Households with a flat television want a low cabinet that carries the set, houses a receiver and a player, and keeps discs out of the dust but in view. We need a television cabinet with open space for the equipment and two cupboards with glazed doors. It stands against a living-room wall, looks like solid hardwood furniture with no raw board edges in sight, and arrives assembled, carried in by two people. A broken pane must be replaceable without taking its door apart, and must not leave sharp shards.

The maker is a batch furniture workshop. Each glue-up has two people, and special tooling for bought goods is limited to about €1,500.

| Need | Target or limit |
|---|---|
| Volume | 1,500 a year |
| Size over everything, doors shut | 1300 wide, 500 deep, 620 mm high at most |
| Mass | 35 kg at most |
| Load on top | 50 kg, spread |
| Contents | receiver 10 kg, player 10 kg, 12 kg in each cupboard |
| Sag anywhere, fully loaded | under 3 mm |
| Each equipment unit, with its plugs | 435 wide, 145 high, 350 mm deep |
| Largest plug on a lead | 55 mm across |
| Disc cases | stand 135 mm high, two rows per cupboard |
| Cleaner head passing underneath | 70 mm high |
| Doors | open 110° or more; 10 to 30 N pull to open |
| Door abuse | 150 N down on the free edge when open; 100 N at the handle against the open stop; 200 N push on the glass; 200 N pull on the handle |
| Handle fixing | M4 at 96 mm centres, so owners can change handles |
| Room air | 35 to 65% relative humidity; doors never bind |
| Factory cost | €280 at most |

## Design

**Fitting two machines and two cupboards**

The equipment fixes the plan. A unit 435 wide wants a bay of about 455. Two such bays side by side take 910 mm, and two corner posts another 140. Even at the full 1300 that leaves 250 mm for both cupboards and the uprights between, too little for discs. Three tiers, with the cupboards below the machines, fail on height. At 620, less 70 for the cleaner, 45 and 30 for rails, 40 for the top and 60 for two shelf fronts, each tier gets 125 mm, and a receiver needs 145.

So I stack the two bays in the middle and put a cupboard on each side. The case comes to 1095 x 405 under a top of 1150 x 440, and the whole is 550 high. Each bay is 455 wide, 162.5 high at the front and 399 deep. An 80 mm hole in the back of each passes the plugs, and the upper one also lets a driver reach the wall strap. The rails start 80 mm above the floor.

**Wood that moves and wood that doesn't**

Oak gives the look. A solid oak top of this size would weigh 1.15 x 0.44 x 0.04 x 700 = 14 kg, and would swell about 4 mm across its depth in a damp season. I make an oak frame 40 thick round a 9 mm oak-veneered plywood panel instead, which roughly halves the weight. The sides, shelves, dividers and bottom are veneered plywood too, with oak over every edge that shows, down to the rims of the cable holes. Plywood hardly moves, so it can be glued all round, and it costs far less than jointed oak boards. The rear rails and the battens under the top are pine, because they are out of sight in normal use.

The posts could be solid 70 x 70 oak, but stock that thick is dear and slow to dry, and it would fill the cupboard corners. I build each post as an L from 22 mm stock: a 70 mm face stile tongued to a side stile, with a block glued in the corner at the foot. It takes more glue-up time, but most of the carcass's oak then comes from one plank thickness. The feet taper from 70 to 55 mm.

**Carrying the television**

The top panel rests on its frame and on three battens, and these sit on the upper rails. The dividers tie the upper rails to the lower ones, so they bend together. The rear is the softer side. Of the 940 N of load, the cupboard shelves put 70 N straight on the posts; the rear takes half the rest, about 435 N, spread over 955 mm. The top's oak edge (45 x 40 beside its rebate) and the two pine rails (44 x 30 and 28 x 34) add up to a stiffness EI of about 4.1 x 10⁹ N mm². The sag is 5 x 435 x 955³ / (384 x 4.1 x 10⁹) = 1.2 mm. The top panel adds about 0.3 mm between battens, and the 12 mm centre shelf about 0.5 mm.

Shelves sit in housings, so their load doesn't hang on glue alone. The cupboard shelves stop 25 mm behind the front, 5 mm clear of the door.

**Doors that swing past the post**

A cup hinge needs a 35 mm bore, and only 43 mm of the stile is free of the glazing groove, which leaves 4 mm of wood on each side. I use 50 mm flush hinges. Their pins stand 2.5 mm in front of the post, so the door turns 184° before its rails meet the post's corner.

The shut gap is 2 mm, but 3 mm at the free edge. The eased rear corner of that edge swings out to 217 mm from the pin, 1 mm beyond the edge itself. Two 56 mm stiles swell about 1 mm in damp air (112 x 0.3% x 3 points of moisture). A 2 mm gap would be used up; 3 mm leaves 1.

With 150 N on the free edge, 216 mm from the pin, each hinge sees 150 x 216 / 200 = 162 N. The worst case is the small leaf on the door, which pries about its rear edge: 162 x 17 / 4.5 / 2 = 306 N per screw, or 7 N/mm² over 3 x 14.5 mm of thread. I expect side-grain oak to hold that, but it is the door's tightest joint. The open stop loads each hinge with about 86 N, which is less.

A magnetic catch rated at 30 N sits 159.5 mm from the pin and the handle 188 mm, so the pull is 30 x 159.5 / 188 = 25 N. It needs no latch to work, and it also stops the door flush. The handle's two M4 screws pass through the stile, so a pull of 200 N bears on their heads and not on threads in wood.

**A pane that comes out**

Wooden beads pinned in can split when removed. I leave the rebate open to the inside and hold a 4 mm toughened pane with TPE strip, whose barbed leg presses into a groove. One simple extrusion die serves all eight lengths. The pane has 0.75 mm of room at each edge and laps the rebate by 5.25 mm. A 200 N push at its middle, taken over a 103 mm span and an equal width, bends it to 19 N/mm², which is low for toughened glass. I estimate that the strips let it move about 0.3 mm.

**Making and putting together**

Oak members are planed, sawn, then mortised, tenoned, grooved and bored on the router; a chisel mortiser squares the mortises' ends. Most mortises are 8 mm wide and 25 deep for 24 mm tenons, which leaves room for glue at the tip; those in the top are 12 wide. Panels are sawn from sheet, and most are then routed. The top panel and the bottom have their seats cut 1 mm into the underside, gauged from the show face, so they finish flush whatever the sheet measures. Hinges, catches, strikes, handles, panes and screws are bought. The wall strap is laser-cut from steel sheet, which needs no special tooling.

Two people can't glue the whole cabinet at once, so it goes in groups: shelves with their lips, both sides, the top, the back with its edging, the doors. The middle is built on the bottom: lower front rail, uprights, dividers, centre shelf, upper rails. The left side goes on, then the lower rear rail slides into its post, then the right side closes the case. The top is screwed from below. Those screws lean 15° so that a straight driver passes outside the shelves. After lacquering come the glass and fittings, the back with its 16 screws, the wall strap with its two, and the doors.

**Check against the brief**

- Size: met, 1150 x 550 and about 450 deep over the handles, where 1300 x 620 and 500 are allowed.
- Mass: estimated at 31 kg of the 35 allowed, or about 15.5 for each of two carriers; to be weighed.
- Loads and sag: under 2 mm by calculation; to be tested, with creep.
- Equipment: met, 455 x 162.5 x 399 for units of 435 x 145 x 350. Heat leaves only by the open front and the cable hole, so a hot receiver is to be tested.
- Plugs: met for 55 mm, 80 mm holes, 79 once edged, and about 60 below the strap's end in the upper one.
- Disc cases: met for 135 mm, 162.5 mm, and 147.5 under the catch, with one row on the bottom and one on the shelf. The glazed doors keep them in view and leave dust the 2 and 3 mm gaps round them; it can also pass from the open bays through the 5 mm slots between the dividers' tops and the upper rails.
- Cleaner: met, 80 mm for a 70 mm head.
- Door opening: met, 184° where 110° is asked.
- Pull: 25 N by calculation; to be tested.
- Door abuse, all four loads: to be tested, hinge screws first.
- Handle fixing: met, M4 screws in 4.5 mm through holes at 96 mm centres.
- No raw edges in sight: met. The rims of the two cable holes, behind the machines, would show bare plywood, so oak edging 0.5 mm thick is glued round both; it leaves 80 - 2 x 0.5 = 79 mm and costs a little handwork.
- Pane replacement and safe breakage: met by the open rebate and toughened glass.
- Humidity: 1 mm left at the free edge by calculation; to be tested.
- Volume: sawn and routed parts suit 1,500 a year; the hours are to be tested on a first batch.
- Cost and tooling: not costed. Before release, parts and hours have to be priced against €280, and the strip's die against €1,500. Plywood panels, pine out of sight, one main plank thickness and catalogue fittings serve it.

One danger I don't accept: without a wall strap, a 25 kg child hanging on an open door tips the empty cabinet once the weight is about 31 x 186 / 25 = 230 mm in front of the feet, just past the door's edge. The 186 mm is the cabinet's own centre of mass behind its front, which the oak front and the open door bring forward. So each cabinet has a steel strap, 30 x 1.5, held to its upper rear rail by two 3 x 30 screws through the back. Its free end hangs behind the upper cable hole. The owner has to drill and plug the wall there, pass the plugs and push the cabinet home, then reach through the empty bay and screw the end to the wall. The end takes 19 mm of the hole's 79 and leaves about 60; a 64 mm hole on the same centre would leave about 52, too little for a 55 mm plug.

For the strap I take a child who leans out to 400 mm in front of the feet, counted twice for a jerk. The strap pulls down 405 mm behind the feet's front edge, so it carries 9.81 x (2 x 25 x 400 - 31 x 186) / 405 = 345 N. That puts 345 / (2 x 3 x 22.5) = 2.6 N/mm² on the pine round the screws, and under 20 N/mm² on the steel. The 5 mm wall screw and its plug must hold as much. They depend on the wall, so the owner chooses them, and the instructions, still to be written, have to give this load. The strap is to be tested with that pull.

Weak spots I accept: the open door stops wood on wood, without a buffer. The catch screws sit above the cupboard shelf and need a stubby driver. The three-piece posts and six different door members cost time.

design.py (build123d, millimetres) builds the pieces and their assembly, and ends with product, the parts list, where each made piece names the folder of its shop programs. Its other words: bodies: what moves as one, the first standing still; joins: how the copies of a body hold; joints: a tree, each at 0 in the pose drawn; holds_by: the pair that keeps a setting, or hand, or load; stops: copies that meet at the end of a range; order: each copy with the way it comes from, and how far; show: about six seconds of the product at work; carries: the load of its use; yearly: how many are made in a year; spec: the ratings, loads, sizes and flows of such a product. Part 1 of 2:

FILE: design.py
"""Oak TV cabinet: two open bays between two cupboards with glazed doors.

Frame members are drawn in elevation: x to the right, y up, the show face at z = 0 and the wood behind it.
The top, the bottom and the shelves are drawn in plan. A hand is +1 on the right and -1 on the left.
"""
from math import atan, cos, degrees, radians, sin, tan

from build123d import *


# Carcass
WIDTH, DEPTH, HEIGHT = 1150, 440, 550
CASE_W, CASE_D = 1095, 405
STOCK = 22  # thickness of the frames
POST, FOOT = 70, 55  # a corner post across each face, and at the floor
UNDER = 80  # free height under the rails
LOWER_RAIL, UPPER_RAIL, UPRIGHT, LIP = 45, 30, 30, 30
RAIL_DEPTH = 50  # the long upper rails reach back to take the catches and the top
LEDGE = 12  # the long lower rails reach in under the bottom
BAY_W = 455
SHELF_SETBACK = 25  # clears the door
CABLE_HOLE, RIM_T = 80, 0.5  # the wall strap's end hangs across the top of the upper hole
DIVIDER_T, BOARD, THIN = 15, 12, 6  # oak-faced plywood: dividers, shelves and bottom, sides and back
BACK_LAP = 18
EASE = 2

# Top
TOP_T, TOP_END_W, TOP_ROUND, TOP_EASE = 40, 72, 10, 3
TOP_EDGE_W, TOP_PANEL, TOP_LAP, TOP_GROOVE = 55, 9, 10, 4
TOP_MORTISE, TOP_TENON_Y = 12, (7, 39)
BATTEN_W = 30

# Joints in the wood
MORTISE, TENON_L, SHOULDER, LEAD_IN = 8, 24, 6, 1
GROOVE, TONGUE, REBATE, HOUSING = 8, 6, 6, 4  # depths
FIT, SPARE = 0.2, 1  # room for glue beside a tenon or tongue, and at its tip
SHEET_FIT, END_PLAY = 0.4, 0.5  # room for plywood's thickness in a groove, and at the end of a sawn length
SKIM = 1  # a flush panel's seats are gauged from its show face, so the sheet's thickness doesn't count
NOTCH_R, STILE_NOTCH_R, NOTCH_PLAY = 5, 3, 1.5

# Doors
MEMBER, DOOR_T = 56, 20
GAP, FREE_GAP = 2, 3  # round the shut door; wider at its free edge, which swings and swells
OPEN = {-1: 115, 1: 114}  # degrees
GLASS, GLASS_LIP, GLASS_PLAY = 4, 6, 0.75  # the pane is ordered ground to within 0.5
DOOR_TENON_Y = (14, 40)
STRIP_GROOVE, STRIP_DEPTH, STRIP_LEG, STRIP_HEEL, STRIP_NOSE = 3.2, 7, 3, 4, 1.5
BARBS_Y, STRIP_TIP = (7.5, 10), 12  # from the sight edge
STRIP_GRIP, STRIP_PRESS = 0.3, 0.3  # how far each barb and the face on the pane are squeezed when fitted
HINGE_L, HINGE_PITCH, KNUCKLE, LEAF_W, LEAF_T = 50, 200, 5, 20, 1.5  # 50 mm flush hinge
INNER_LEAF_L, INNER_LEAF_W, HINGE_PIN = 26, 14.5, 2.5
HINGE_SCREW_Z, OUTER_SCREW_Y, INNER_SCREW_Y = 10, 19, 7.5
HANDLE_PITCH, HANDLE_HOLE = 96, 4.5  # M4 at the standard 96 mm centres
BAR_D, BAR_L, BAR_Z, SLEEVE_D = 10, 126, 22, 11.5
PILLAR_L, PILLAR_W, PILLAR_PITCH = 27, 9, 90
THREAD, THREAD_DEPTH = 4, 13
STRIKE_L, STRIKE_H, STRIKE_T, STRIKE_PITCH = 40, 14, 1.5, 30
STRIKE_X, STRIKE_DROP = 51, 7  # from the door's middle, and below its top
CATCH_L, CATCH_BODY, CATCH_H, CATCH_FLANGE, CATCH_PITCH = 46, 28, 15, 3, 37
POLE_L, POLE_H, POLE_T = 24, 9, 2
CATCH_D, POLE_D, POLE_PROUD, POLE_EAR, CATCH_SLOT = 16, 14, 1, 1, 4

# Countersunk wood screws as (diameter, length), and where they stand
CASE_SCREW, BOTTOM_SCREW, SMALL_SCREW, STRIKE_SCREW = (3.5, 50), (3.5, 35), (3, 16), (2.5, 12)
PILOT, CLEAR = 0.7, 0.5  # a pilot is 0.7 d, a clearance hole d + 0.5
TOP_SCREW_X, TOP_SCREW_Y = (-420, -140, 140, 420), 187
SKEW = 15  # the top's screws lean, so that a driver passes the shelves
SINK, MOUTH = 1, 2  # their heads lie so far inside the rail, and their countersinks begin so far outside it
BOTTOM_SCREW_Y, RAIL_SCREW_Y = (-130, 0, 130), 165  # into the dividers
BACK_SCREW_X, BACK_SCREW_H = (-360, -120, 120, 360), (210, 400)

# Wall strap, screwed through the back into the upper rear rail
STRAP_W, STRAP_T, STRAP_DROP, STRAP_EDGE = 30, 1.5, 68, 8
STRAP_SCREW, STRAP_SCREW_X, WALL_HOLE = (3, 30), (-8, 8), 6  # the wall hole takes a 5 mm screw

# Sizes that follow
HANDS, FAR = (-1, 1), 2000
CASE_H = HEIGHT - TOP_T
SILL, HEAD = UNDER + LOWER_RAIL, CASE_H - UPPER_RAIL
OPENING_H, MID = HEAD - SILL, (SILL + HEAD) / 2
SPAN, SIDE_SPAN = CASE_W - 2 * POST, CASE_D - 2 * POST
INNER_X, INNER_Y, BACK_Y = CASE_W / 2 - STOCK, CASE_D / 2 - STOCK, CASE_D / 2 - THIN
BLOCK, TAPER = POST - STOCK, POST - FOOT
LEDGE_H, LEDGE_Y, BOTTOM_FRONT = LOWER_RAIL - BOARD + SKIM, INNER_Y - LEDGE, END_PLAY - INNER_Y
SEAT_Y = {-1: END_PLAY - LEDGE_Y, 1: LEDGE_Y}  # the front rail bears on the bottom's edge, the rear one on its seat's shoulder
STILE_NOTCH_X, STILE_NOTCH_Y = SPAN / 2 - NOTCH_PLAY, INNER_Y - NOTCH_PLAY
UPRIGHT_X, DIVIDER_X = (BAY_W + UPRIGHT) / 2, (BAY_W + DIVIDER_T) / 2
DIVIDER_FRONT, NOTCH_Y = -INNER_Y - REBATE, CASE_D / 2 - RAIL_DEPTH - NOTCH_R
SHELF_TOP = MID + LIP / 2
HOUSING_Y, SIDE_HOUSING = (SHELF_TOP - BOARD, SHELF_TOP + SHEET_FIT), (STOCK - THIN) / 2
CUPBOARD_W = INNER_X - BAY_W / 2 - DIVIDER_T
CUPBOARD_X = INNER_X - CUPBOARD_W / 2
SHELF_INNER, SHELF_OUTER = END_PLAY - HOUSING - CUPBOARD_W / 2, CUPBOARD_W / 2 + SIDE_HOUSING - END_PLAY
SHELF_REAR, SHELF_NOTCH_X = BACK_Y - END_PLAY, STILE_NOTCH_X - CUPBOARD_X
CENTRE_LIP_L, CUPBOARD_LIP_L = BAY_W - 2 * END_PLAY, CUPBOARD_W - 2 * END_PLAY
LOWER_TENON_Y, UPPER_TENON_Y = (SHOULDER, LOWER_RAIL - GROOVE), (GROOVE, UPPER_RAIL - SHOULDER)
REAR_TENON_Y, UPRIGHT_TENON_Y = (SHOULDER, LEDGE_H - SHOULDER), (SHOULDER - UPRIGHT / 2, UPRIGHT / 2 - SHOULDER)
MORTISE_DEPTH = TENON_L + SPARE
PANEL_GROOVE = THIN + SHEET_FIT
PANEL_GROOVE_Z = (-(STOCK + PANEL_GROOVE) / 2, -(STOCK - PANEL_GROOVE) / 2)
CABLE_HOLES_H = ((SILL + SHELF_TOP - BOARD) / 2, (SHELF_TOP + HEAD) / 2)
TOP_SPAN, TOP_INNER = WIDTH - 2 * TOP_END_W, DEPTH / 2 - TOP_EDGE_W
TOP_SEAT, BATTENS_X = TOP_PANEL - SKIM, (-DIVIDER_X, 0, DIVIDER_X)
TOP_PANEL_X, TOP_PANEL_Y = (TOP_SPAN - FIT) / 2, TOP_INNER + TOP_LAP - FIT / 2
TOP_GROOVE_Z, TOP_TONGUE_Z = TOP_GROOVE / 2 - TOP_SEAT, TOP_GROOVE - FIT - TOP_SEAT
DOOR_W, DOOR_H = (SPAN - BAY_W) / 2 - UPRIGHT - GAP - FREE_GAP, OPENING_H - 2 * GAP
DOOR_X = SPAN / 2 - GAP - DOOR_W / 2
SIGHT_X, SIGHT_Y = DOOR_W / 2 - MEMBER, DOOR_H / 2 - MEMBER
STRIP_Z = (STRIP_GROOVE - DOOR_T - MORTISE) / 2
PANE_W, PANE_H = 2 * (SIGHT_X + REBATE - GLASS_PLAY), 2 * (SIGHT_Y + REBATE - GLASS_PLAY)
STRIKE_Y = DOOR_H / 2 - STRIKE_DROP
HINGES_Y = (-HINGE_PITCH / 2, HINGE_PITCH / 2)
PIVOT_X = (SPAN - GAP) / 2
SWING = 180 + 2 * degrees(atan(KNUCKLE / 2 / (POST + GAP / 2 - EASE)))  # the door's face meets the post's corner
CATCH_X, CATCH_Z = DOOR_X - STRIKE_X, -DOOR_T - STRIKE_T - POLE_PROUD - CATCH_D / 2
MAGNET_IN_CATCH = (0, -GAP - STRIKE_DROP, CATCH_D / 2 + POLE_PROUD)  # level with the middle of the strike

# The strip, as extruded: a solid wedge that lies flat on the pane, with a barbed leg that fills the groove
BARBS = [point for y in BARBS_Y for point in ((y, STRIP_LEG / 2), (y, STRIP_GROOVE / 2 + STRIP_GRIP))] + [(STRIP_TIP, STRIP_LEG / 2)]
STRIP_FACE = -GLASS_LIP - GLASS - STRIP_Z + STRIP_PRESS
STRIP_SECTION = [(0, STRIP_FACE - STRIP_NOSE), (REBATE - STRIP_NOSE, -STRIP_HEEL), (REBATE, -STRIP_HEEL), (REBATE, -STRIP_LEG / 2),
                 *[(y, -z) for y, z in BARBS], *BARBS[::-1], (REBATE, STRIP_LEG / 2), (REBATE - GLASS_PLAY, STRIP_FACE), (0, STRIP_FACE)]
LONG_STRIP_L, SHORT_STRIP_L = 2 * SIGHT_Y - END_PLAY, 2 * SIGHT_X - END_PLAY  # along the sight edge

# Hole patterns, each in the coordinates of its piece
BACK_ROWS = (UNDER + UPPER_RAIL / 2, CASE_H - UPPER_RAIL / 2)
BACK_SCREWS = [(x, h) for x in BACK_SCREW_X for h in BACK_ROWS] + [
    (hand * x, h) for hand in HANDS for x in (DIVIDER_X, (SPAN + BACK_LAP) / 2) for h in BACK_SCREW_H]
POST_HINGE_HOLES = [(0, MID + y + s * OUTER_SCREW_Y, -HINGE_SCREW_Z) for y in HINGES_Y for s in HANDS]
DOOR_HINGE_HOLES = [(MEMBER, y + s * INNER_SCREW_Y, -HINGE_SCREW_Z) for y in HINGES_Y for s in HANDS]
CATCH_HOLES = [(hand * CATCH_X + s * CATCH_PITCH / 2, 0, CATCH_Z) for hand in HANDS for s in HANDS]
SKEW_SIN, SKEW_COS = sin(radians(SKEW)), cos(radians(SKEW))
TOP_SCREW_AXES = [Pos(x, 0, TOP_SCREW_Y - CASE_D / 2) * Rot(90 - SKEW, 0, 0) for x in TOP_SCREW_X]
TOP_PILOTS = [(x, TOP_SCREW_Y - UPPER_RAIL * tan(radians(SKEW)) - TOP_INNER, -TOP_T) for x in TOP_SCREW_X]
RAIL_SCREW_HOLES = [(hand * DIVIDER_X, UPPER_RAIL, RAIL_SCREW_Y - CASE_D / 2) for hand in HANDS]
BOTTOM_HOLES = [(hand * DIVIDER_X, y, 0) for hand in HANDS for y in BOTTOM_SCREW_Y]
LOWER_BACK_PILOTS = [(x, BACK_ROWS[0] - UNDER, -THIN) for x in BACK_SCREW_X]
UPPER_BACK_PILOTS = [(x, BACK_ROWS[1] - HEAD, -THIN) for x in BACK_SCREW_X]
STRAP_PILOTS = [(x, BACK_ROWS[1] - HEAD, -THIN) for x in STRAP_SCREW_X]


# Features that many pieces share
def rebate(x=(-FAR, FAR), y=(-FAR, FAR), z=(-FAR, FAR)):
    """A straight rebate, groove or housing between the given limits; it runs through where none is given."""
    with Locations((min(x), min(y), min(z))):
        Box(*(abs(b - a) for a, b in (x, y, z)), align=Align.MIN, mode=Mode.SUBTRACT)


def slot(start, end, width, depth, into):
    """A stopped groove, with round ends about start and end."""
    start, end = Vector(start), Vector(end)
    with BuildSketch(Plane((start + end) / 2, x_dir=end - start, z_dir=into)) as outline:
        SlotCenterToCenter((end - start).length, width)
    extrude(outline.sketch, depth, mode=Mode.SUBTRACT)


def mortise(start, end, into, width=MORTISE, lead_in=0):
    """A square-ended mortise for a tenon whose edges lie at start and end."""
    start, end = Vector(start), Vector(end)
    mouth, length = Plane((start + end) / 2, x_dir=end - start, z_dir=into), (end - start).length + FIT
    with BuildSketch(mouth) as outline:
        Rectangle(length, width)
    extrude(outline.sketch, MORTISE_DEPTH, mode=Mode.SUBTRACT)
    if lead_in:
        with BuildSketch(mouth) as flare:
            Rectangle(length + 2 * lead_in, width + 2 * lead_in)
        extrude(flare.sketch, lead_in, taper=45, mode=Mode.SUBTRACT)


def tenons(span, y, z, width=MORTISE):
    """A tenon beyond each shoulder of a member that lies along x."""
    with Locations(*[(hand * (span + TENON_L) / 2, sum(y) / 2, z) for hand in HANDS]):
        Box(TENON_L, y[1] - y[0], width - FIT)


def pilot(screw, through):
    """Diameter and depth of the pilot for a screw that has passed through so much."""
    return round(screw[0] * PILOT, 1), screw[1] - through + SPARE


def pilots(points, out, screw, through):
    diameter, depth = pilot(screw, through)
    with Locations(*[Plane(point, z_dir=out) for point in points]):
        Hole(diameter / 2, depth)


def screw_holes(points, out, screw):
    with Locations(*[Plane(point, z_dir=out) for point in points]):
        CounterSinkHole((screw[0] + CLEAR) / 2, screw[0], counter_sink_angle=90)


def member(length, height, depth, setback=0):
    """A planed strip along x that stands on y = 0."""
    with BuildSketch(Plane.XY.offset(-setback)) as face:
        Rectangle(length, height, align=(Align.CENTER, Align.MIN))
    extrude(face.sketch, setback - depth)


def leg(width):
    """A stile with its inner edge at x = 0, tapered below the rails."""
    with BuildSketch() as face:
        Polygon((TAPER, 0), (width, 0), (width, CASE_H), (0, CASE_H), (0, UNDER), align=None)
    extrude(face.sketch, -STOCK)


def tenon_z(setback):
    """A tenon is centred in the thickness that rail and stile share."""
    return -(setback + STOCK) / 2


def stile_mortises(lower_tenon, setback=0):
    return [[(0, base + y, tenon_z(setback)) for y in tenon] for base, tenon in ((UNDER, lower_tenon), (HEAD, UPPER_TENON_Y))]


# Corner posts: a face stile and a side stile, with a block between them at the foot
def face_stile(lower_tenon, setback):
    """setback is how far its rails lie behind its face."""
    with BuildPart() as stile:
        leg(POST)
        arrises = stile.edges().group_by(Axis.Z)[-1]
        fillet([arrises.sort_by(Axis.X)[-1], arrises.sort_by(Axis.Y)[0]], EASE)
        for ends in stile_mortises(lower_tenon, setback):
            mortise(*ends, (1, 0, 0), lead_in=LEAD_IN)
        rebate(x=(POST - (STOCK + MORTISE) / 2, POST - (STOCK - MORTISE) / 2), z=(-FAR, TONGUE + SPARE - STOCK))
    return stile.part


def make_front_stile_right():
    with BuildPart() as stile:
        add(face_stile(LOWER_TENON_Y, 0))
        pilots(POST_HINGE_HOLES, (-1, 0, 0), SMALL_SCREW, LEAF_T)
    return stile.part


def make_front_stile_left():
    return mirror(make_front_stile_right(), Plane.YZ)


def make_rear_stile_right():
    with BuildPart() as stile:
        add(face_stile(REAR_TENON_Y, THIN))
        slot((0, UNDER, 0), (0, CASE_H, 0), 2 * THIN, BACK_LAP, (1, 0, 0))  # rebate for the back
        pilots([(BACK_LAP / 2, h, -THIN) for h in BACK_SCREW_H], (0, 0, 1), SMALL_SCREW, THIN)
    return stile.part


def make_rear_stile_left():
    return mirror(make_rear_stile_right(), Plane.YZ)


def make_side_stile_right():
    with BuildPart() as stile:
        leg(BLOCK)
        fillet(stile.edges().group_by(Axis.Z)[-1].sort_by(Axis.Y)[0], EASE)
        with Locations((BLOCK + TONGUE / 2, CASE_H / 2, -STOCK / 2)):
            Box(TONGUE, CASE_H, MORTISE - FIT)
        for ends in stile_mortises(LOWER_TENON_Y):
            mortise(*ends, (1, 0, 0))
        slot((0, SILL - GROOVE, -STOCK / 2), (0, HEAD + GROOVE, -STOCK / 2), PANEL_GROOVE, GROOVE, (1, 0, 0))
        rebate(y=HOUSING_Y, z=(-FAR, SIDE_HOUSING - STOCK))
    return stile.part


def make_side_stile_left():
    return mirror(make_side_stile_right(), Plane.YZ)


def make_foot_block():
    """Fills the post's corner, up to just under the bottom."""
    with BuildPart() as block:
        with BuildSketch():
            Rectangle(BLOCK - TAPER, BLOCK - TAPER, align=Align.MIN)
        with BuildSketch(Plane.XY.offset(UNDER)):
            Rectangle(BLOCK, BLOCK, align=Align.MIN)
        loft(ruled=True)
        extrude(block.faces().sort_by(Axis.Z)[-1], LOWER_RAIL - BOARD - SPARE)
    return block.part


# Rails and uprights
def lower_rail(height, tenon, setback):
    """Its ledge ends short of the foot blocks."""
    with BuildPart() as rail:
        member(SPAN, height, STOCK + LEDGE, setback)
        for hand in HANDS:
            rebate(x=(hand * (SPAN / 2 - END_PLAY), hand * FAR), z=(-FAR, -STOCK))
        tenons(SPAN, tenon, tenon_z(setback))
    return rail.part


def upper_rail(setback):
    with BuildPart() as rail:
        member(SPAN, UPPER_RAIL, RAIL_DEPTH, setback)
        tenons(SPAN, UPPER_TENON_Y, tenon_z(setback))
        with Locations(*TOP_SCREW_AXES), Locations((0, 0, MOUTH)):
            CounterSinkHole((CASE_SCREW[0] + CLEAR) / 2, CASE_SCREW[0] + SINK + MOUTH, counter_sink_angle=90)
        screw_holes(RAIL_SCREW_HOLES, (0, 1, 0), CASE_SCREW)
    return rail.part


def upright_mortises(y):
    return [[(hand * UPRIGHT_X + end, y, -STOCK / 2) for end in UPRIGHT_TENON_Y] for hand in HANDS]


def make_lower_front_rail():
    with BuildPart() as rail:
        add(lower_rail(LOWER_RAIL, LOWER_TENON_Y, 0))
        rebate(y=(LEDGE_H, FAR), z=(-FAR, -STOCK - END_PLAY))
        fillet(rail.edges().group_by(Axis.Z)[-1].sort_by(Axis.Y)[0], EASE)
        for ends in upright_mortises(LOWER_RAIL):
            mortise(*ends, (0, -1, 0))
    return rail.part


def make_upper_front_rail():
    with BuildPart() as rail:
        add(upper_rail(0))
        for ends in upright_mortises(0):
            mortise(*ends, (0, 1, 0))
        pilots(CATCH_HOLES, (0, -1, 0), SMALL_SCREW, CATCH_FLANGE)
    return rail.part


def make_lower_rear_rail():
    with BuildPart() as rail:
        add(lower_rail(LEDGE_H, REAR_TENON_Y, THIN))  # under the bottom, and set in by the thickness of the back
        pilots(LOWER_BACK_PILOTS, (0, 0, 1), SMALL_SCREW, THIN)
    return rail.part


def make_upper_rear_rail():
    with BuildPart() as rail:
        add(upper_rail(THIN))  # set in by the thickness of the back
        pilots(UPPER_BACK_PILOTS, (0, 0, 1), SMALL_SCREW, THIN)
        pilots(STRAP_PILOTS, (0, 0, 1), STRAP_SCREW, THIN + STRAP_T)
    return rail.part


def make_lower_side_rail():
    with BuildPart() as rail:
        member(SIDE_SPAN, LOWER_RAIL, STOCK)
        fillet(rail.edges().group_by(Axis.Z)[-1].sort_by(Axis.Y)[0], EASE)
        rebate(y=(LOWER_RAIL - GROOVE, FAR), z=PANEL_GROOVE_Z)
        tenons(SIDE_SPAN, LOWER_TENON_Y, -STOCK / 2)
    return rail.part


def make_upper_side_rail():
    with BuildPart() as rail:
        member(SIDE_SPAN, UPPER_RAIL, STOCK)
        rebate(y=(-FAR, GROOVE), z=PANEL_GROOVE_Z)
        tenons(SIDE_SPAN, UPPER_TENON_Y, -STOCK / 2)
    return rail.part


def make_upright():
    """Drawn lying along x; its rebate takes the divider flush with the open bays."""
    with BuildPart() as upright:
        with BuildSketch():
            Rectangle(OPENING_H, UPRIGHT)
        extrude(amount=-STOCK)
        rebate(y=(UPRIGHT / 2 - DIVIDER_T, FAR), z=(-FAR, REBATE - STOCK))
        tenons(OPENING_H, UPRIGHT_TENON_Y, -STOCK / 2)
    return upright.part


# Plywood panels, and the lips that hide their edges
def make_side_panel():
    with BuildPart() as panel:
        with BuildSketch():
            Rectangle(SIDE_SPAN + 2 * (GROOVE - SPARE), OPENING_H + 2 * (GROOVE - SPARE))
        extrude(amount=THIN / 2, both=True)
    return panel.part


def make_bottom():
    """Lies on both lower rails, from the front one to the back, and is notched round the rear stiles."""
    with BuildPart() as bottom:
        with BuildSketch() as face:
            Polygon((0, BOTTOM_FRONT), (INNER_X - END_PLAY, BOTTOM_FRONT), (INNER_X - END_PLAY, STILE_NOTCH_Y),
                    (STILE_NOTCH_X, STILE_NOTCH_Y), (STILE_NOTCH_X, SHELF_REAR), (0, SHELF_REAR), align=None)
            fillet(face.vertices().group_by(Axis.Y)[1].sort_by(Axis.X)[0], STILE_NOTCH_R)
            mirror(about=Plane.YZ)
        extrude(amount=BOARD)
        for s in HANDS:
            rebate(y=(SEAT_Y[s], s * FAR), z=(-FAR, SKIM))
        screw_holes(BOTTOM_HOLES, (0, 0, -1), BOTTOM_SCREW)
    return bottom.part

def make_divider():
    """x runs to the back; notched under both upper rails, and housed on both faces for the shelves."""
    with BuildPart() as divider:
        with BuildSketch() as face:
            Polygon((DIVIDER_FRONT, SILL), (BACK_Y, SILL), (BACK_Y, HEAD), (NOTCH_Y, HEAD), (NOTCH_Y, CASE_H),
                    (-NOTCH_Y, CASE_H), (-NOTCH_Y, HEAD), (DIVIDER_FRONT, HEAD), align=None)
            fillet(face.vertices().group_by(Axis.Y)[1].sort_by(Axis.X)[1:3], NOTCH_R)
        extrude(amount=DIVIDER_T / 2, both=True)
        for side in HANDS:
            rebate(y=HOUSING_Y, z=(side * (DIVIDER_T / 2 - HOUSING), side * FAR))
        pilots([(x, SILL, 0) for x in BOTTOM_SCREW_Y], (0, -1, 0), BOTTOM_SCREW, BOARD)
        pilots([(s * RAIL_SCREW_Y, HEAD, 0) for s in HANDS], (0, 1, 0), CASE_SCREW, UPPER_RAIL)
        pilots([(BACK_Y, h, 0) for h in BACK_SCREW_H], (1, 0, 0), SMALL_SCREW, THIN)
    return divider.part


def make_centre_shelf():
    with BuildPart() as shelf:
        with BuildSketch(), Locations((0, DIVIDER_FRONT)):
            Rectangle(BAY_W + 2 * (HOUSING - END_PLAY), SHELF_REAR - DIVIDER_FRONT, align=(Align.CENTER, Align.MIN))
        extrude(amount=BOARD / 2, both=True)
    return shelf.part

def make_cupboard_shelf():
    """Reaches the side panel, and is notched round the rear stile; turned over for the left cupboard."""
    front = DIVIDER_FRONT + SHELF_SETBACK
    with BuildPart() as shelf:
        with BuildSketch() as face:
            Polygon((SHELF_INNER, front), (SHELF_OUTER, front), (SHELF_OUTER, STILE_NOTCH_Y), (SHELF_NOTCH_X, STILE_NOTCH_Y),
                    (SHELF_NOTCH_X, SHELF_REAR), (SHELF_INNER, SHELF_REAR), align=None)
            fillet(face.vertices().group_by(Axis.Y)[1].sort_by(Axis.X)[0], STILE_NOTCH_R)
        extrude(amount=BOARD / 2, both=True)
    return shelf.part


def shelf_lip(length):
    with BuildPart() as lip:
        member(length, LIP, STOCK)
        fillet(lip.edges().group_by(Axis.Z)[-1].filter_by(Axis.X), EASE)
        rebate(y=(LIP - BOARD, FAR), z=(-FAR, REBATE - STOCK))
    return lip.part


def make_centre_lip():
    return shelf_lip(CENTRE_LIP_L)


def make_cupboard_lip():
    return shelf_lip(CUPBOARD_LIP_L)


def make_back():
    with BuildPart() as back:
        with BuildSketch():
            with Locations((0, (UNDER + CASE_H) / 2)):
                Rectangle(SPAN + 2 * (BACK_LAP - END_PLAY), CASE_H - UNDER - 2 * END_PLAY)
            with Locations(*[(0, h) for h in CABLE_HOLES_H]):
                Circle(CABLE_HOLE / 2, mode=Mode.SUBTRACT)
            with Locations(*[(x, BACK_ROWS[1]) for x in STRAP_SCREW_X]):
                Circle((STRAP_SCREW[0] + CLEAR) / 2, mode=Mode.SUBTRACT)
        extrude(amount=-THIN)
        screw_holes([(x, h, 0) for x, h in BACK_SCREWS], (0, 0, 1), SMALL_SCREW)
    return back.part


def make_cable_rim():
    """Oak edging, glued round a cable hole."""
    with BuildPart() as rim:
        with BuildSketch():
            Circle(CABLE_HOLE / 2)
            Circle(CABLE_HOLE / 2 - RIM_T, mode=Mode.SUBTRACT)
        extrude(amount=-THIN)
    return rim.part


# Top: a veneered panel let into a thick oak frame; its upper face is z = 0
def make_top_end():
    with BuildPart() as end:
        with BuildSketch():
            Rectangle(TOP_END_W, DEPTH, align=(Align.MIN, Align.CENTER))
        extrude(amount=-TOP_T)
        corners = end.edges().filter_by(Axis.Z).group_by(Axis.X)[-1]
        fillet(corners + end.edges().group_by(Axis.Z)[-1].sort_by(Axis.X)[1:], TOP_ROUND)
        fillet(end.edges().group_by(Axis.Z)[0].sort_by(Axis.X)[1:], TOP_EASE)
        for s in HANDS:
            mortise(*[(0, s * (TOP_INNER + y), -TOP_T / 2) for y in TOP_TENON_Y], (1, 0, 0), TOP_MORTISE)
        slot(*[(0, s * (TOP_INNER + TOP_LAP), TOP_GROOVE_Z) for s in HANDS], TOP_GROOVE, TONGUE + SPARE, (1, 0, 0))
    return end.part


def make_top_edge():
    with BuildPart() as edge:
        member(TOP_SPAN, TOP_EDGE_W, TOP_T)
        fillet(edge.edges().group_by(Axis.Z)[-1].sort_by(Axis.Y)[-1], TOP_ROUND)
        fillet(edge.edges().group_by(Axis.Z)[0].sort_by(Axis.Y)[-1], TOP_EASE)
        rebate(y=(-FAR, TOP_LAP), z=(-TOP_SEAT, FAR))
        tenons(TOP_SPAN, TOP_TENON_Y, -TOP_T / 2, TOP_MORTISE)
        pilots(TOP_PILOTS, (0, SKEW_SIN, -SKEW_COS), CASE_SCREW, UPPER_RAIL)
    return edge.part


def make_top_panel():
    """Skimmed underneath wherever it bears: along the edges, on the tongues and over the battens."""
    with BuildPart() as panel:
        with BuildSketch():
            Rectangle(TOP_SPAN + 2 * TONGUE, 2 * TOP_PANEL_Y)
        extrude(amount=-TOP_PANEL)
        for s in HANDS:
            rebate(y=(s * (TOP_INNER - END_PLAY), s * FAR), z=(-FAR, -TOP_SEAT))
            rebate(x=(s * (TOP_PANEL_X - END_PLAY), s * FAR), z=(-FAR, -TOP_SEAT))
            rebate(x=(s * TOP_PANEL_X, s * FAR), z=(TOP_TONGUE_Z, FAR))
        for x in BATTENS_X:
            rebate(x=(x - BATTEN_W / 2 - END_PLAY, x + BATTEN_W / 2 + END_PLAY), z=(-FAR, -TOP_SEAT))
    return panel.part


def make_batten():
    """Glued under the top panel, it rests on both upper rails."""
    with BuildPart() as batten:
        with BuildSketch():
            Rectangle(BATTEN_W, 2 * (TOP_INNER - END_PLAY))
        extrude(amount=TOP_T - TOP_SEAT)
    return batten.part


# Doors: each member has its sight edge at 0, a rebate for the pane and a groove for the glazing strip
def door_stile():
    with BuildPart() as stile:
        with BuildSketch():
            Rectangle(MEMBER, DOOR_H, align=(Align.MIN, Align.CENTER))
        extrude(amount=-DOOR_T)
        rebate(x=(-FAR, REBATE), z=(-FAR, -GLASS_LIP))
        for s in HANDS:
            mortise(*[(0, s * (SIGHT_Y + y), -DOOR_T / 2) for y in DOOR_TENON_Y], (1, 0, 0))
        slot(*[(REBATE, s * (SIGHT_Y + DOOR_TENON_Y[0]), STRIP_Z) for s in HANDS], STRIP_GROOVE, STRIP_DEPTH, (1, 0, 0))
    return stile.part


def make_hinge_stile():
    with BuildPart() as stile:
        add(door_stile())
        pilots(DOOR_HINGE_HOLES, (1, 0, 0), SMALL_SCREW, LEAF_T)
    return stile.part


def make_handle_stile_left():
    with BuildPart() as stile:
        add(door_stile())
        fillet(stile.edges().filter_by(Axis.Y).group_by(Axis.X)[-1], EASE)
        with Locations(*[(MEMBER / 2, s * HANDLE_PITCH / 2) for s in HANDS]):
            Hole(HANDLE_HOLE / 2)
        pilots([(STRIKE_X + STRIKE_PITCH / 2 - SIGHT_X, STRIKE_Y, -DOOR_T)], (0, 0, -1), STRIKE_SCREW, STRIKE_T)
    return stile.part


def make_handle_stile_right():
    return mirror(make_handle_stile_left(), Plane.XZ)


def make_door_bottom_rail():
    """Its inner shoulders are the longer, and fill the stiles' rebates."""
    with BuildPart() as rail:
        member(2 * (SIGHT_X + REBATE), MEMBER, DOOR_T)
        for hand in HANDS:
            rebate(x=(hand * SIGHT_X, hand * FAR), z=(-GLASS_LIP - FIT / 2, FAR))
        rebate(y=(-FAR, REBATE), z=(-FAR, -GLASS_LIP))
        rebate(y=(-FAR, REBATE + STRIP_DEPTH), z=(STRIP_Z - STRIP_GROOVE / 2, STRIP_Z + STRIP_GROOVE / 2))
        tenons(2 * SIGHT_X, DOOR_TENON_Y, -DOOR_T / 2)
    return rail.part


def make_door_top_rail_left():
    with BuildPart() as rail:
        add(make_door_bottom_rail())
        pilots([(STRIKE_X - STRIKE_PITCH / 2, STRIKE_Y - SIGHT_Y, -DOOR_T)], (0, 0, -1), STRIKE_SCREW, STRIKE_T)
    return rail.part


def make_door_top_rail_right():
    return mirror(make_door_top_rail_left(), Plane.YZ)


def make_pane():
    with BuildPart() as pane:
        with BuildSketch(Plane.XY.offset(-GLASS_LIP)):
            Rectangle(PANE_W, PANE_H)
        extrude(amount=-GLASS)
    return pane.part


def glazing_strip(length):
    """Mitred at both ends."""
    with BuildPart() as strip:
        with BuildSketch(Plane.YZ):
            Polygon(*STRIP_SECTION, align=None)
        extrude(amount=length / 2 + STRIP_TIP, both=True)
        for hand in HANDS:
            split(bisect_by=Plane((hand * length / 2, 0, 0), z_dir=(-hand, 1, 0)))
    return strip.part


def make_long_strip():
    return glazing_strip(LONG_STRIP_L)


def make_short_strip():
    return glazing_strip(SHORT_STRIP_L)


# Bought fittings
def make_handle():
    """A round bar, sleeved where it meets two flat pillars that stand on z = 0."""
    with BuildPart() as handle:
        with Locations((0, 0, BAR_Z)):
            Cylinder(BAR_D / 2, BAR_L, rotation=(90, 0, 0))
        fillet(handle.edges().filter_by(GeomType.CIRCLE), EASE / 2)
        with GridLocations(0, PILLAR_PITCH, 1, 2):
            Box(PILLAR_W, PILLAR_L, BAR_Z, align=(Align.CENTER, Align.CENTER, Align.MIN))
            with Locations((0, 0, BAR_Z)):
                Cylinder(SLEEVE_D / 2, PILLAR_L, rotation=(90, 0, 0))
        with GridLocations(0, HANDLE_PITCH, 1, 2):
            Hole(THREAD / 2, THREAD_DEPTH)
    return handle.part


def make_hinge_outer_leaf():
    """On the post; the pin is the y axis, and the inner leaf nests in its window."""
    with BuildPart() as leaf:
        with BuildSketch(Plane.XZ):
            Circle(KNUCKLE / 2)
            with Locations((GAP / 2, 0)):
                Rectangle(LEAF_T, LEAF_W + KNUCKLE / 2, align=Align.MAX)
        extrude(amount=HINGE_L / 2, both=True)
        rebate(y=(-(INNER_LEAF_L + FIT) / 2, (INNER_LEAF_L + FIT) / 2), z=(-KNUCKLE / 2 - INNER_LEAF_W - CLEAR, FAR))
        Cylinder(HINGE_PIN / 2, HINGE_L, rotation=(90, 0, 0))
        screw_holes([(GAP / 2 - LEAF_T, s * OUTER_SCREW_Y, -KNUCKLE / 2 - HINGE_SCREW_Z) for s in HANDS], (-1, 0, 0), SMALL_SCREW)
    return leaf.part


def make_hinge_inner_leaf():
    with BuildPart() as leaf:
        with BuildSketch(Plane.XZ):
            Circle(KNUCKLE / 2)
            with Locations((LEAF_T - GAP / 2, 0)):
                Rectangle(LEAF_T, INNER_LEAF_W + KNUCKLE / 2, align=Align.MAX)
            Circle((HINGE_PIN + FIT / 2) / 2, mode=Mode.SUBTRACT)
        extrude(amount=INNER_LEAF_L / 2, both=True)
        screw_holes([(LEAF_T - GAP / 2, s * INNER_SCREW_Y, -KNUCKLE / 2 - HINGE_SCREW_Z) for s in HANDS], (1, 0, 0), SMALL_SCREW)
    return leaf.part


def make_catch_case():
    """Hangs under y = 0; the slots in its flanges let the door be set flush."""
    with BuildPart() as case:
        with BuildSketch():
            Rectangle(CATCH_L, CATCH_FLANGE, align=(Align.CENTER, Align.MAX))
            Rectangle(CATCH_BODY, CATCH_H, align=(Align.CENTER, Align.MAX))
        extrude(amount=CATCH_D / 2, both=True)
        with Locations(MAGNET_IN_CATCH):
            add(make_catch_magnet(), mode=Mode.SUBTRACT)
        for x in (-CATCH_PITCH / 2, CATCH_PITCH / 2):
            slot((x, 0, -CATCH_SLOT / 2), (x, 0, CATCH_SLOT / 2), SMALL_SCREW[0] + CLEAR, CATCH_FLANGE, (0, -1, 0))
        with BuildSketch(Plane.XZ.offset(CATCH_FLANGE)), GridLocations(CATCH_PITCH, 0, 2, 1):
            SlotCenterToCenter(CATCH_SLOT, 2 * SMALL_SCREW[0], rotation=90)
        extrude(amount=-SMALL_SCREW[0] / 2, taper=45, mode=Mode.SUBTRACT)
    return case.part


def make_catch_magnet():
    """A flat magnet between two pole plates, whose faces are z = 0; their ears keep it in the case."""
    with BuildPart() as magnet:
        with BuildSketch():
            Rectangle(POLE_L, POLE_H)
        extrude(amount=-POLE_D)
        with BuildSketch(Plane.XY.offset(-POLE_D)):
            Rectangle(POLE_L + 2 * POLE_EAR, POLE_H)
        extrude(amount=POLE_T)
        rebate(y=(POLE_T - POLE_H / 2, POLE_H / 2 - POLE_T), z=(-2 * POLE_PROUD, FAR))
    return magnet.part


def make_strike():
    with BuildPart() as strike:
        with BuildSketch():
            RectangleRounded(STRIKE_L, STRIKE_H, 2 * EASE)
        extrude(amount=-STRIKE_T)
        screw_holes([(s * STRIKE_PITCH / 2, 0, -STRIKE_T) for s in HANDS], (0, 0, -1), STRIKE_SCREW)
    return strike.part


def make_wall_strap():
    """Its two screws lie on y = 0; the owner bends the lower end to the wall."""
    with BuildPart() as strap:
        with BuildSketch():
            with Locations((0, -STRAP_DROP / 2)):
                RectangleRounded(STRAP_W, STRAP_DROP + 2 * STRAP_EDGE, 2 * EASE)
            with Locations((0, -STRAP_DROP)):
                Circle(WALL_HOLE / 2, mode=Mode.SUBTRACT)
        extrude(amount=STRAP_T)
        screw_holes([(x, 0, STRAP_T) for x in STRAP_SCREW_X], (0, 0, 1), STRAP_SCREW)
    return strap.part


def wood_screw(d, length):
    with BuildPart() as screw:
        with BuildSketch(Plane.XZ):
            Polygon((0, 0), (0, -length), (d / 2, 1.2 * d - length), (d / 2, -d / 2), (d, 0), align=None)
        revolve(axis=Axis.Z)
    return screw.part


def make_handle_screw():
    """ISO 7045 M4 x 30."""
    with BuildPart() as screw:
        Cylinder(4, 3.1, align=(Align.CENTER, Align.CENTER, Align.MIN))
        fillet(screw.edges().sort_by(Axis.Z)[-1], 1.6)
        Cylinder(THREAD / 2, 30, align=(Align.CENTER, Align.CENTER, Align.MAX))
        with Locations((0, 0, 3.1)), PolarLocations(0, 2, angular_range=180):
            Box(4.4, 1, 4, mode=Mode.SUBTRACT)
    return screw.part


# Places
STAND, FLIP = Rot(90, 0, 0), Rot(0, 180, 0)
FRONT = Pos(0, -CASE_D / 2) * STAND
REAR = Rot(0, 0, 180) * FRONT
SIDES = [Rot(0, 0, 90 * hand) * Pos(0, -CASE_W / 2) * STAND for hand in HANDS]
TURN = {hand: Rot(0, 0, 90 - 90 * hand) for hand in HANDS}  # half a turn on the left
PIVOT = {hand: FRONT * Pos(hand * PIVOT_X, MID, KNUCKLE / 2) for hand in HANDS}
SWUNG = {hand: PIVOT[hand] * Rot(0, hand * OPEN[hand], 0) for hand in HANDS}
DOOR = {hand: SWUNG[hand] * Pos(hand * (DOOR_X - PIVOT_X), 0, -KNUCKLE / 2) for hand in HANDS}
STRIKE = {hand: DOOR[hand] * Pos(-hand * STRIKE_X, STRIKE_Y, -DOOR_T) for hand in HANDS}
HANDLE = {hand: DOOR[hand] * Pos(-hand * (DOOR_W - MEMBER) / 2, 0) for hand in HANDS}
CATCH = {hand: FRONT * Pos(hand * CATCH_X, HEAD, CATCH_Z) for hand in HANDS}
OUTER_LEAVES = [PIVOT[hand] * TURN[hand] * Pos(0, y) for hand in HANDS for y in HINGES_Y]
INNER_LEAVES = [SWUNG[hand] * TURN[hand] * Pos(0, y) for hand in HANDS for y in HINGES_Y]

if __name__ == "__main__":
    case_screw, bottom_screw, small_screw, strike_screw = (wood_screw(*size) for size in (CASE_SCREW, BOTTOM_SCREW, SMALL_SCREW, STRIKE_SCREW))
    leaf_z = -KNUCKLE / 2 - HINGE_SCREW_Z
    assembly = Compound(children=[
        FRONT * Pos(-SPAN / 2, 0) * make_front_stile_left(),  # Front stile left-1
        FRONT * Pos(SPAN / 2, 0) * make_front_stile_right(),  # Front stile right-1
        FRONT * Pos(0, UNDER) * make_lower_front_rail(),  # Lower front rail-1
        FRONT * Pos(0, HEAD) * make_upper_front_rail(),  # Upper front rail-1
        *[FRONT * Pos(h * UPRIGHT_X, MID) * Rot(0, 0, 90 * h) * make_upright() for h in HANDS],  # Upright
        REAR * Pos(-SPAN / 2, 0) * make_rear_stile_left(),  # Rear stile left-1
        REAR * Pos(SPAN / 2, 0) * make_rear_stile_right(),  # Rear stile right-1
        REAR * Pos(0, UNDER) * make_lower_rear_rail(),  # Lower rear rail-1
        REAR * Pos(0, HEAD) * make_upper_rear_rail(),  # Upper rear rail-1
        REAR * make_back(),  # Back-1
        *[REAR * Pos(0, h) * make_cable_rim() for h in CABLE_HOLES_H],  # Cable rim
        *[side * Pos(-SIDE_SPAN / 2, 0) * make_side_stile_left() for side in SIDES],  # Side stile left
        *[side * Pos(SIDE_SPAN / 2, 0) * make_side_stile_right() for side in SIDES],  # Side stile right
        *[side * Pos(0, UNDER) * make_lower_side_rail() for side in SIDES],  # Lower side rail
        *[side * Pos(0, HEAD) * make_upper_side_rail() for side in SIDES],  # Upper side rail
        *[side * Pos(0, MID, -STOCK / 2) * make_side_panel() for side in SIDES],  # Side panel
        *[Pos(x * INNER_X, y * INNER_Y) * Rot(0, 0, 90 * k) * make_foot_block()
          for k, (x, y) in enumerate([(-1, -1), (1, -1), (1, 1), (-1, 1)])],  # Foot block
        Pos(0, 0, SILL - BOARD) * make_bottom(),  # Bottom-1
        *[Pos(h * DIVIDER_X, 0) * Rot(0, 0, 90) * STAND * make_divider() for h in HANDS],  # Divider
        Pos(0, 0, SHELF_TOP - BOARD / 2) * make_centre_shelf(),  # Centre shelf-1
        FRONT * Pos(0, SHELF_TOP - LIP) * make_centre_lip(),  # Centre lip-1
        *[Pos(h * CUPBOARD_X, 0, SHELF_TOP - BOARD / 2) * Rot(0, 90 - 90 * h, 0) * make_cupboard_shelf() for h in HANDS],  # Cupboard shelf
        *[FRONT * Pos(h * CUPBOARD_X, SHELF_TOP - LIP, -SHELF_SETBACK) * make_cupboard_lip() for h in HANDS],  # Cupboard lip
        Pos(0, 0, HEIGHT) * make_top_panel(),  # Top panel-1
        *[TURN[h] * Pos(0, TOP_INNER, HEIGHT) * make_top_edge() for h in HANDS],  # Top edge

        *[TURN[h] * Pos(TOP_SPAN / 2, 0, HEIGHT) * make_top_end() for h in HANDS],  # Top end
        *[Pos(x, 0, CASE_H) * make_batten() for x in BATTENS_X],  # Batten
        *[DOOR[h] * TURN[h] * Pos(SIGHT_X, 0) * make_hinge_stile() for h in HANDS],  # Hinge stile
        DOOR[-1] * Pos(SIGHT_X, 0) * make_handle_stile_left(),  # Handle stile left-1
        DOOR[1] * TURN[-1] * Pos(SIGHT_X, 0) * make_handle_stile_right(),  # Handle stile right-1
        DOOR[-1] * Pos(0, SIGHT_Y) * make_door_top_rail_left(),  # Door top rail left-1
        DOOR[1] * Pos(0, SIGHT_Y) * make_door_top_rail_right(),  # Door top rail right-1
        *[DOOR[h] * TURN[-1] * Pos(0, SIGHT_Y) * make_door_bottom_rail() for h in HANDS],  # Door bottom rail
        *[DOOR[h] * make_pane() for h in HANDS],  # Pane
        *[DOOR[h] * Rot(0, 0, -90 * s) * Pos(0, SIGHT_X, STRIP_Z) * make_long_strip() for h in HANDS for s in HANDS],  # Long strip
        *[DOOR[h] * TURN[s] * Pos(0, SIGHT_Y, STRIP_Z) * make_short_strip() for h in HANDS for s in HANDS],  # Short strip
        *[HANDLE[h] * TURN[h] * make_handle() for h in HANDS],  # Handle
        *[HANDLE[h] * Pos(0, s * HANDLE_PITCH / 2, -DOOR_T) * FLIP * make_handle_screw() for h in HANDS for s in HANDS],  # Handle screw
        *[STRIKE[h] * make_strike() for h in HANDS],  # Strike
        *[STRIKE[h] * Pos(s * STRIKE_PITCH / 2, 0, -STRIKE_T) * FLIP * strike_screw for h in HANDS for s in HANDS],  # Strike screw
        *[leaf * make_hinge_outer_leaf() for leaf in OUTER_LEAVES],  # Hinge outer leaf
        *[leaf * make_hinge_inner_leaf() for leaf in INNER_LEAVES],  # Hinge inner leaf
        *[leaf * Pos(GAP / 2 - LEAF_T, s * OUTER_SCREW_Y, leaf_z) * Rot(0, -90, 0) * small_screw for leaf in OUTER_LEAVES for s in HANDS],  # Post hinge screw
        *[leaf * Pos(LEAF_T - GAP / 2, s * INNER_SCREW_Y, leaf_z) * Rot(0, 90, 0) * small_screw for leaf in INNER_LEAVES for s in HANDS],  # Door hinge screw
        *[CATCH[h] * make_catch_case() for h in HANDS],  # Catch case
        *[CATCH[h] * Pos(MAGNET_IN_CATCH) * make_catch_magnet() for h in HANDS],  # Catch magnet
        *[CATCH[h] * Pos(s * CATCH_PITCH / 2, -CATCH_FLANGE) * STAND * small_screw for h in HANDS for s in HANDS],  # Catch screw
        *[Pos(h * DIVIDER_X, y, SILL - BOARD) * FLIP * bottom_screw for h in HANDS for y in BOTTOM_SCREW_Y],  # Bottom screw
        *[Pos(h * DIVIDER_X, s * RAIL_SCREW_Y, CASE_H) * case_screw for h in HANDS for s in HANDS],  # Rail screw

        *[frame * Pos(0, HEAD) * axis * Pos(0, 0, -SINK) * case_screw for frame in (FRONT, REAR) for axis in TOP_SCREW_AXES],  # Top screw
        *[REAR * Pos(x, y) * small_screw for x, y in BACK_SCREWS],  # Back screw
        REAR * Pos(0, BACK_ROWS[1]) * make_wall_strap(),  # Wall strap-1
        *[REAR * Pos(x, BACK_ROWS[1], STRAP_T) * wood_screw(*STRAP_SCREW) for x in STRAP_SCREW_X],  # Strap screw
    ])


def copies(name, *numbers):
    return [f"{name}-{n}" for n in numbers]


def made(material, finish, *names, **flags):
    return {name: {"folder": name.lower().replace(" ", "_"), "material": material, "finish": finish, **flags} for name in names}


def screws(size, finish, *names):
    return {name: {"bought": f"WOOD {size[0]}x{size[1]}", "finish": finish} for name in names}


def put(names, way, travel, frame=Pos()):
    """A step of assembly; way is given in the frame's axes."""
    return {"put": names.split(", ") if isinstance(names, str) else names, "from": turned(way, frame), "travel": travel}


def turned(way, frame):
    return [round(v, 6) for v in (frame * Pos(way)).position - frame.position]


LEFT, RIGHT, UP, DOWN = (-1, 0, 0), (1, 0, 0), (0, 0, 1), (0, 0, -1)
MINUS_Y, PLUS_Y = (0, -1, 0), (0, 1, 0)
NAME, NUMBER = {-1: "left", 1: "right"}, {-1: 1, 1: 2}


def door_frame(hand):
    """Hinge stile, top rail, bottom rail and handle stile."""
    n = NUMBER[hand]
    return [f"Hinge stile-{n}", f"Door top rail {NAME[hand]}-1", f"Door bottom rail-{n}", f"Handle stile {NAME[hand]}-1"]


def pair(name, n):
    return copies(name, 2 * n - 1, 2 * n)


def door_body(hand):
    n = NUMBER[hand]
    fittings = [c for name in ("Long strip", "Short strip", "Handle screw", "Strike screw", "Hinge inner leaf") for c in pair(name, n)]
    return door_frame(hand) + fittings + [f"Pane-{n}", f"Handle-{n}", f"Strike-{n}"] + copies("Door hinge screw", *range(4 * n - 3, 4 * n + 1))


def door_steps(hand):
    n, door = NUMBER[hand], DOOR[hand]
    hinge_stile, top_rail, bottom_rail, handle_stile = door_frame(hand)
    strips = zip(pair("Long strip", n) + pair("Short strip", n), (RIGHT, LEFT, PLUS_Y, MINUS_Y))
    return [
        {"put": [hinge_stile]},
        put([top_rail, bottom_rail], (-hand, 0, 0), 40, door),
        put([handle_stile], (-hand, 0, 0), 40, door),
        put([f"Pane-{n}"], DOWN, 30, door),
        *[{"put": [strip], "path": [turned(Vector(way) * STRIP_DEPTH, door), turned(Vector(DOWN) * DOOR_T, door)]} for strip, way in strips],
        put([f"Handle-{n}"], UP, 20, door),
        put(pair("Handle screw", n), DOWN, 40, door),
        put([f"Strike-{n}"], DOWN, 20, door),
        put(pair("Strike screw", n), DOWN, 20, door),
        *[put(leaves, (hand, 0, 0), 40, door) for leaves in zip(pair("Hinge outer leaf", n), pair("Hinge inner leaf", n))],
        put(copies("Door hinge screw", *range(4 * n - 3, 4 * n + 1)), (hand, 0, 0), 30, door)]


def side_steps(hand):
    """A whole end of the carcass: frame and panel, both posts, and the cupboard's shelf."""
    n, inside = NUMBER[hand], (-hand, 0, 0)
    side = SIDES[n - 1]
    return [{"put": [f"Side stile left-{n}"]}, put([f"Lower side rail-{n}", f"Upper side rail-{n}"], RIGHT, 40, side),
            put([f"Side panel-{n}"], RIGHT, 320, side), put([f"Side stile right-{n}"], RIGHT, 40, side),
            put(f"Front stile {NAME[hand]}-1", MINUS_Y, 20), put(f"Rear stile {NAME[-hand]}-1", PLUS_Y, 20),
            put(copies("Foot block", n, 5 - n), inside, 60), put(f"@cupboard shelf {n}", inside, 70)]


def glued(first, second):
    return [[a, b, "glue"] for a in first for b in second]


FRONT_STILES, REAR_STILES = (["Front stile left-1", "Front stile right-1"], ["Rear stile left-1", "Rear stile right-1"])
FRONT_RAILS, REAR_RAILS = (["Lower front rail-1", "Upper front rail-1"], ["Lower rear rail-1", "Upper rear rail-1"])
POSTS = [("Front stile left-1", "Side stile right-1", "Foot block-1"), ("Front stile right-1", "Side stile left-2", "Foot block-2"),
         ("Rear stile left-1", "Side stile right-2", "Foot block-3"), ("Rear stile right-1", "Side stile left-1", "Foot block-4")]
joins = (glued(FRONT_RAILS, FRONT_STILES + pair("Upright", 1)) + glued(REAR_RAILS, REAR_STILES)
         + glued(["Bottom-1"], [FRONT_RAILS[0], REAR_RAILS[0]])
         + glued(["Centre shelf-1"], ["Centre lip-1", *pair("Divider", 1)])
         + glued(["Top panel-1"], copies("Batten", 1, 2, 3) + pair("Top edge", 1) + pair("Top end", 1))
         + glued(pair("Top edge", 1), pair("Top end", 1))
         + glued(["Back-1"], pair("Cable rim", 1)))
for stile, side_stile, block in POSTS:
    joins += glued([stile], [side_stile]) + glued([block], [stile, side_stile])
for hand, n in NUMBER.items():
    side_stiles = [f"Side stile left-{n}", f"Side stile right-{n}"]
    hinge_stile, top_rail, bottom_rail, handle_stile = door_frame(hand)
    joins += glued(side_stiles, [f"Lower side rail-{n}", f"Upper side rail-{n}", f"Side panel-{n}", f"Cupboard shelf-{n}"])
    joins += glued([f"Divider-{n}"], [f"Upright-{n}", f"Cupboard shelf-{n}"]) + glued([f"Cupboard lip-{n}"], [f"Cupboard shelf-{n}"])
    joins += glued([hinge_stile, handle_stile], [top_rail, bottom_rail])
    grooved = [hinge_stile, handle_stile][::-hand] + [bottom_rail, top_rail]
    joins += [[strip, wood, "press"] for strip, wood in zip(pair("Long strip", n) + pair("Short strip", n), grooved)]  # held by barbs

STAIN = "#c4853f oak"  # honey stain under satin lacquer
HINGE, MAGNETIC_CATCH = "flush hinge 50 mm", "magnetic cabinet catch 46 mm, 30 N"
product = {
    "name": "Oak TV cabinet with two glazed doors",
    "yearly": 1500,
    "pieces": {
        **made("oak", STAIN, "Front stile left", "Front stile right", "Rear stile left", "Rear stile right", "Side stile left",
               "Side stile right", "Foot block", "Lower front rail", "Upper front rail", "Lower side rail", "Upper side rail",
               "Upright", "Centre lip", "Cupboard lip", "Top edge", "Top end", "Hinge stile", "Handle stile left",
               "Handle stile right", "Door top rail left", "Door top rail right", "Door bottom rail", "Cable rim"),
        **made("pine", STAIN, "Lower rear rail", "Upper rear rail"),  # stained to match
        **made("pine", "pine", "Batten"),
        **made("plywood", STAIN, "Side panel", "Bottom", "Divider", "Centre shelf", "Cupboard shelf", "Back", "Top panel"),  # oak-veneered
        **made("TPE", "#cfc5b8 plastic", "Long strip", "Short strip"),
        **made("steel DC01", "zinc steel", "Wall strap"),
        "Handle": {"bought": f"bar pull {BAR_L} mm, M4 at {HANDLE_PITCH} mm centres", "material": "zinc", "finish": "black paint", "grams": 130,
                   "threads": [{"male": False, "d": THREAD, "pitch": 0.7, "from": [0, y, 0], "to": [0, y, THREAD_DEPTH]}
                               for y in (-HANDLE_PITCH / 2, HANDLE_PITCH / 2)]},
        "Pane": {"bought": f"toughened glass pane {PANE_W:g} x {PANE_H:g} x {GLASS}", "material": "glass", "finish": "clear", "grams": 283},
        "Hinge outer leaf": {"bought": HINGE, "material": "steel DC01", "finish": "blackened steel", "grams": 11},
        "Hinge inner leaf": {"bought": HINGE, "material": "steel DC01", "finish": "blackened steel", "grams": 7},
        "Catch case": {"bought": MAGNETIC_CATCH, "material": "ABS", "finish": "#3a2a22 plastic", "grams": 4},
        "Catch magnet": {"bought": MAGNETIC_CATCH, "material": "steel DC01", "finish": "zinc steel", "grams": 19},  # ferrite between steel plates
        "Strike": {"bought": "strike plate 40 x 14 for a magnetic catch", "material": "steel DC01", "finish": "zinc steel", "grams": 6},
        "Handle screw": {"bought": "ISO7045 M4x30", "finish": "zinc steel"},
        **screws(CASE_SCREW, "zinc steel", "Rail screw", "Top screw"),
        **screws(BOTTOM_SCREW, "zinc steel", "Bottom screw"),
        **screws(SMALL_SCREW, "zinc steel", "Back screw", "Catch screw"),
        **screws(STRAP_SCREW, "zinc steel", "Strap screw"),
        **screws(SMALL_SCREW, "blackened steel", "Post hinge screw", "Door hinge screw"),
        **screws(STRIKE_SCREW, "zinc steel", "Strike screw")},
    "bodies": {"carcass": ["Bottom-1"], **{f"{NAME[h]} door": door_body(h) for h in HANDS}},
    "joins": joins,
    "joints": [{"name": f"{NAME[h]} door", "type": "hinge", "on": "carcass", "moves": f"{NAME[h]} door", "at": list(PIVOT[h].position),
                "axis": [0, 0, h], "range": [-OPEN[h], round(SWING) - OPEN[h]], "holds_by": "hand"}  # when shut, the magnet holds it
               for h in HANDS],
    "stops": [stop for h, n in NUMBER.items() for stop in (
        {"joint": f"{NAME[h]} door", "at": -OPEN[h], "between": [f"Strike-{n}", f"Catch magnet-{n}"]},
        {"joint": f"{NAME[h]} door", "at": round(SWING) - OPEN[h], "between": [f"Door top rail {NAME[h]}-1", f"Front stile {NAME[h]}-1"]})],
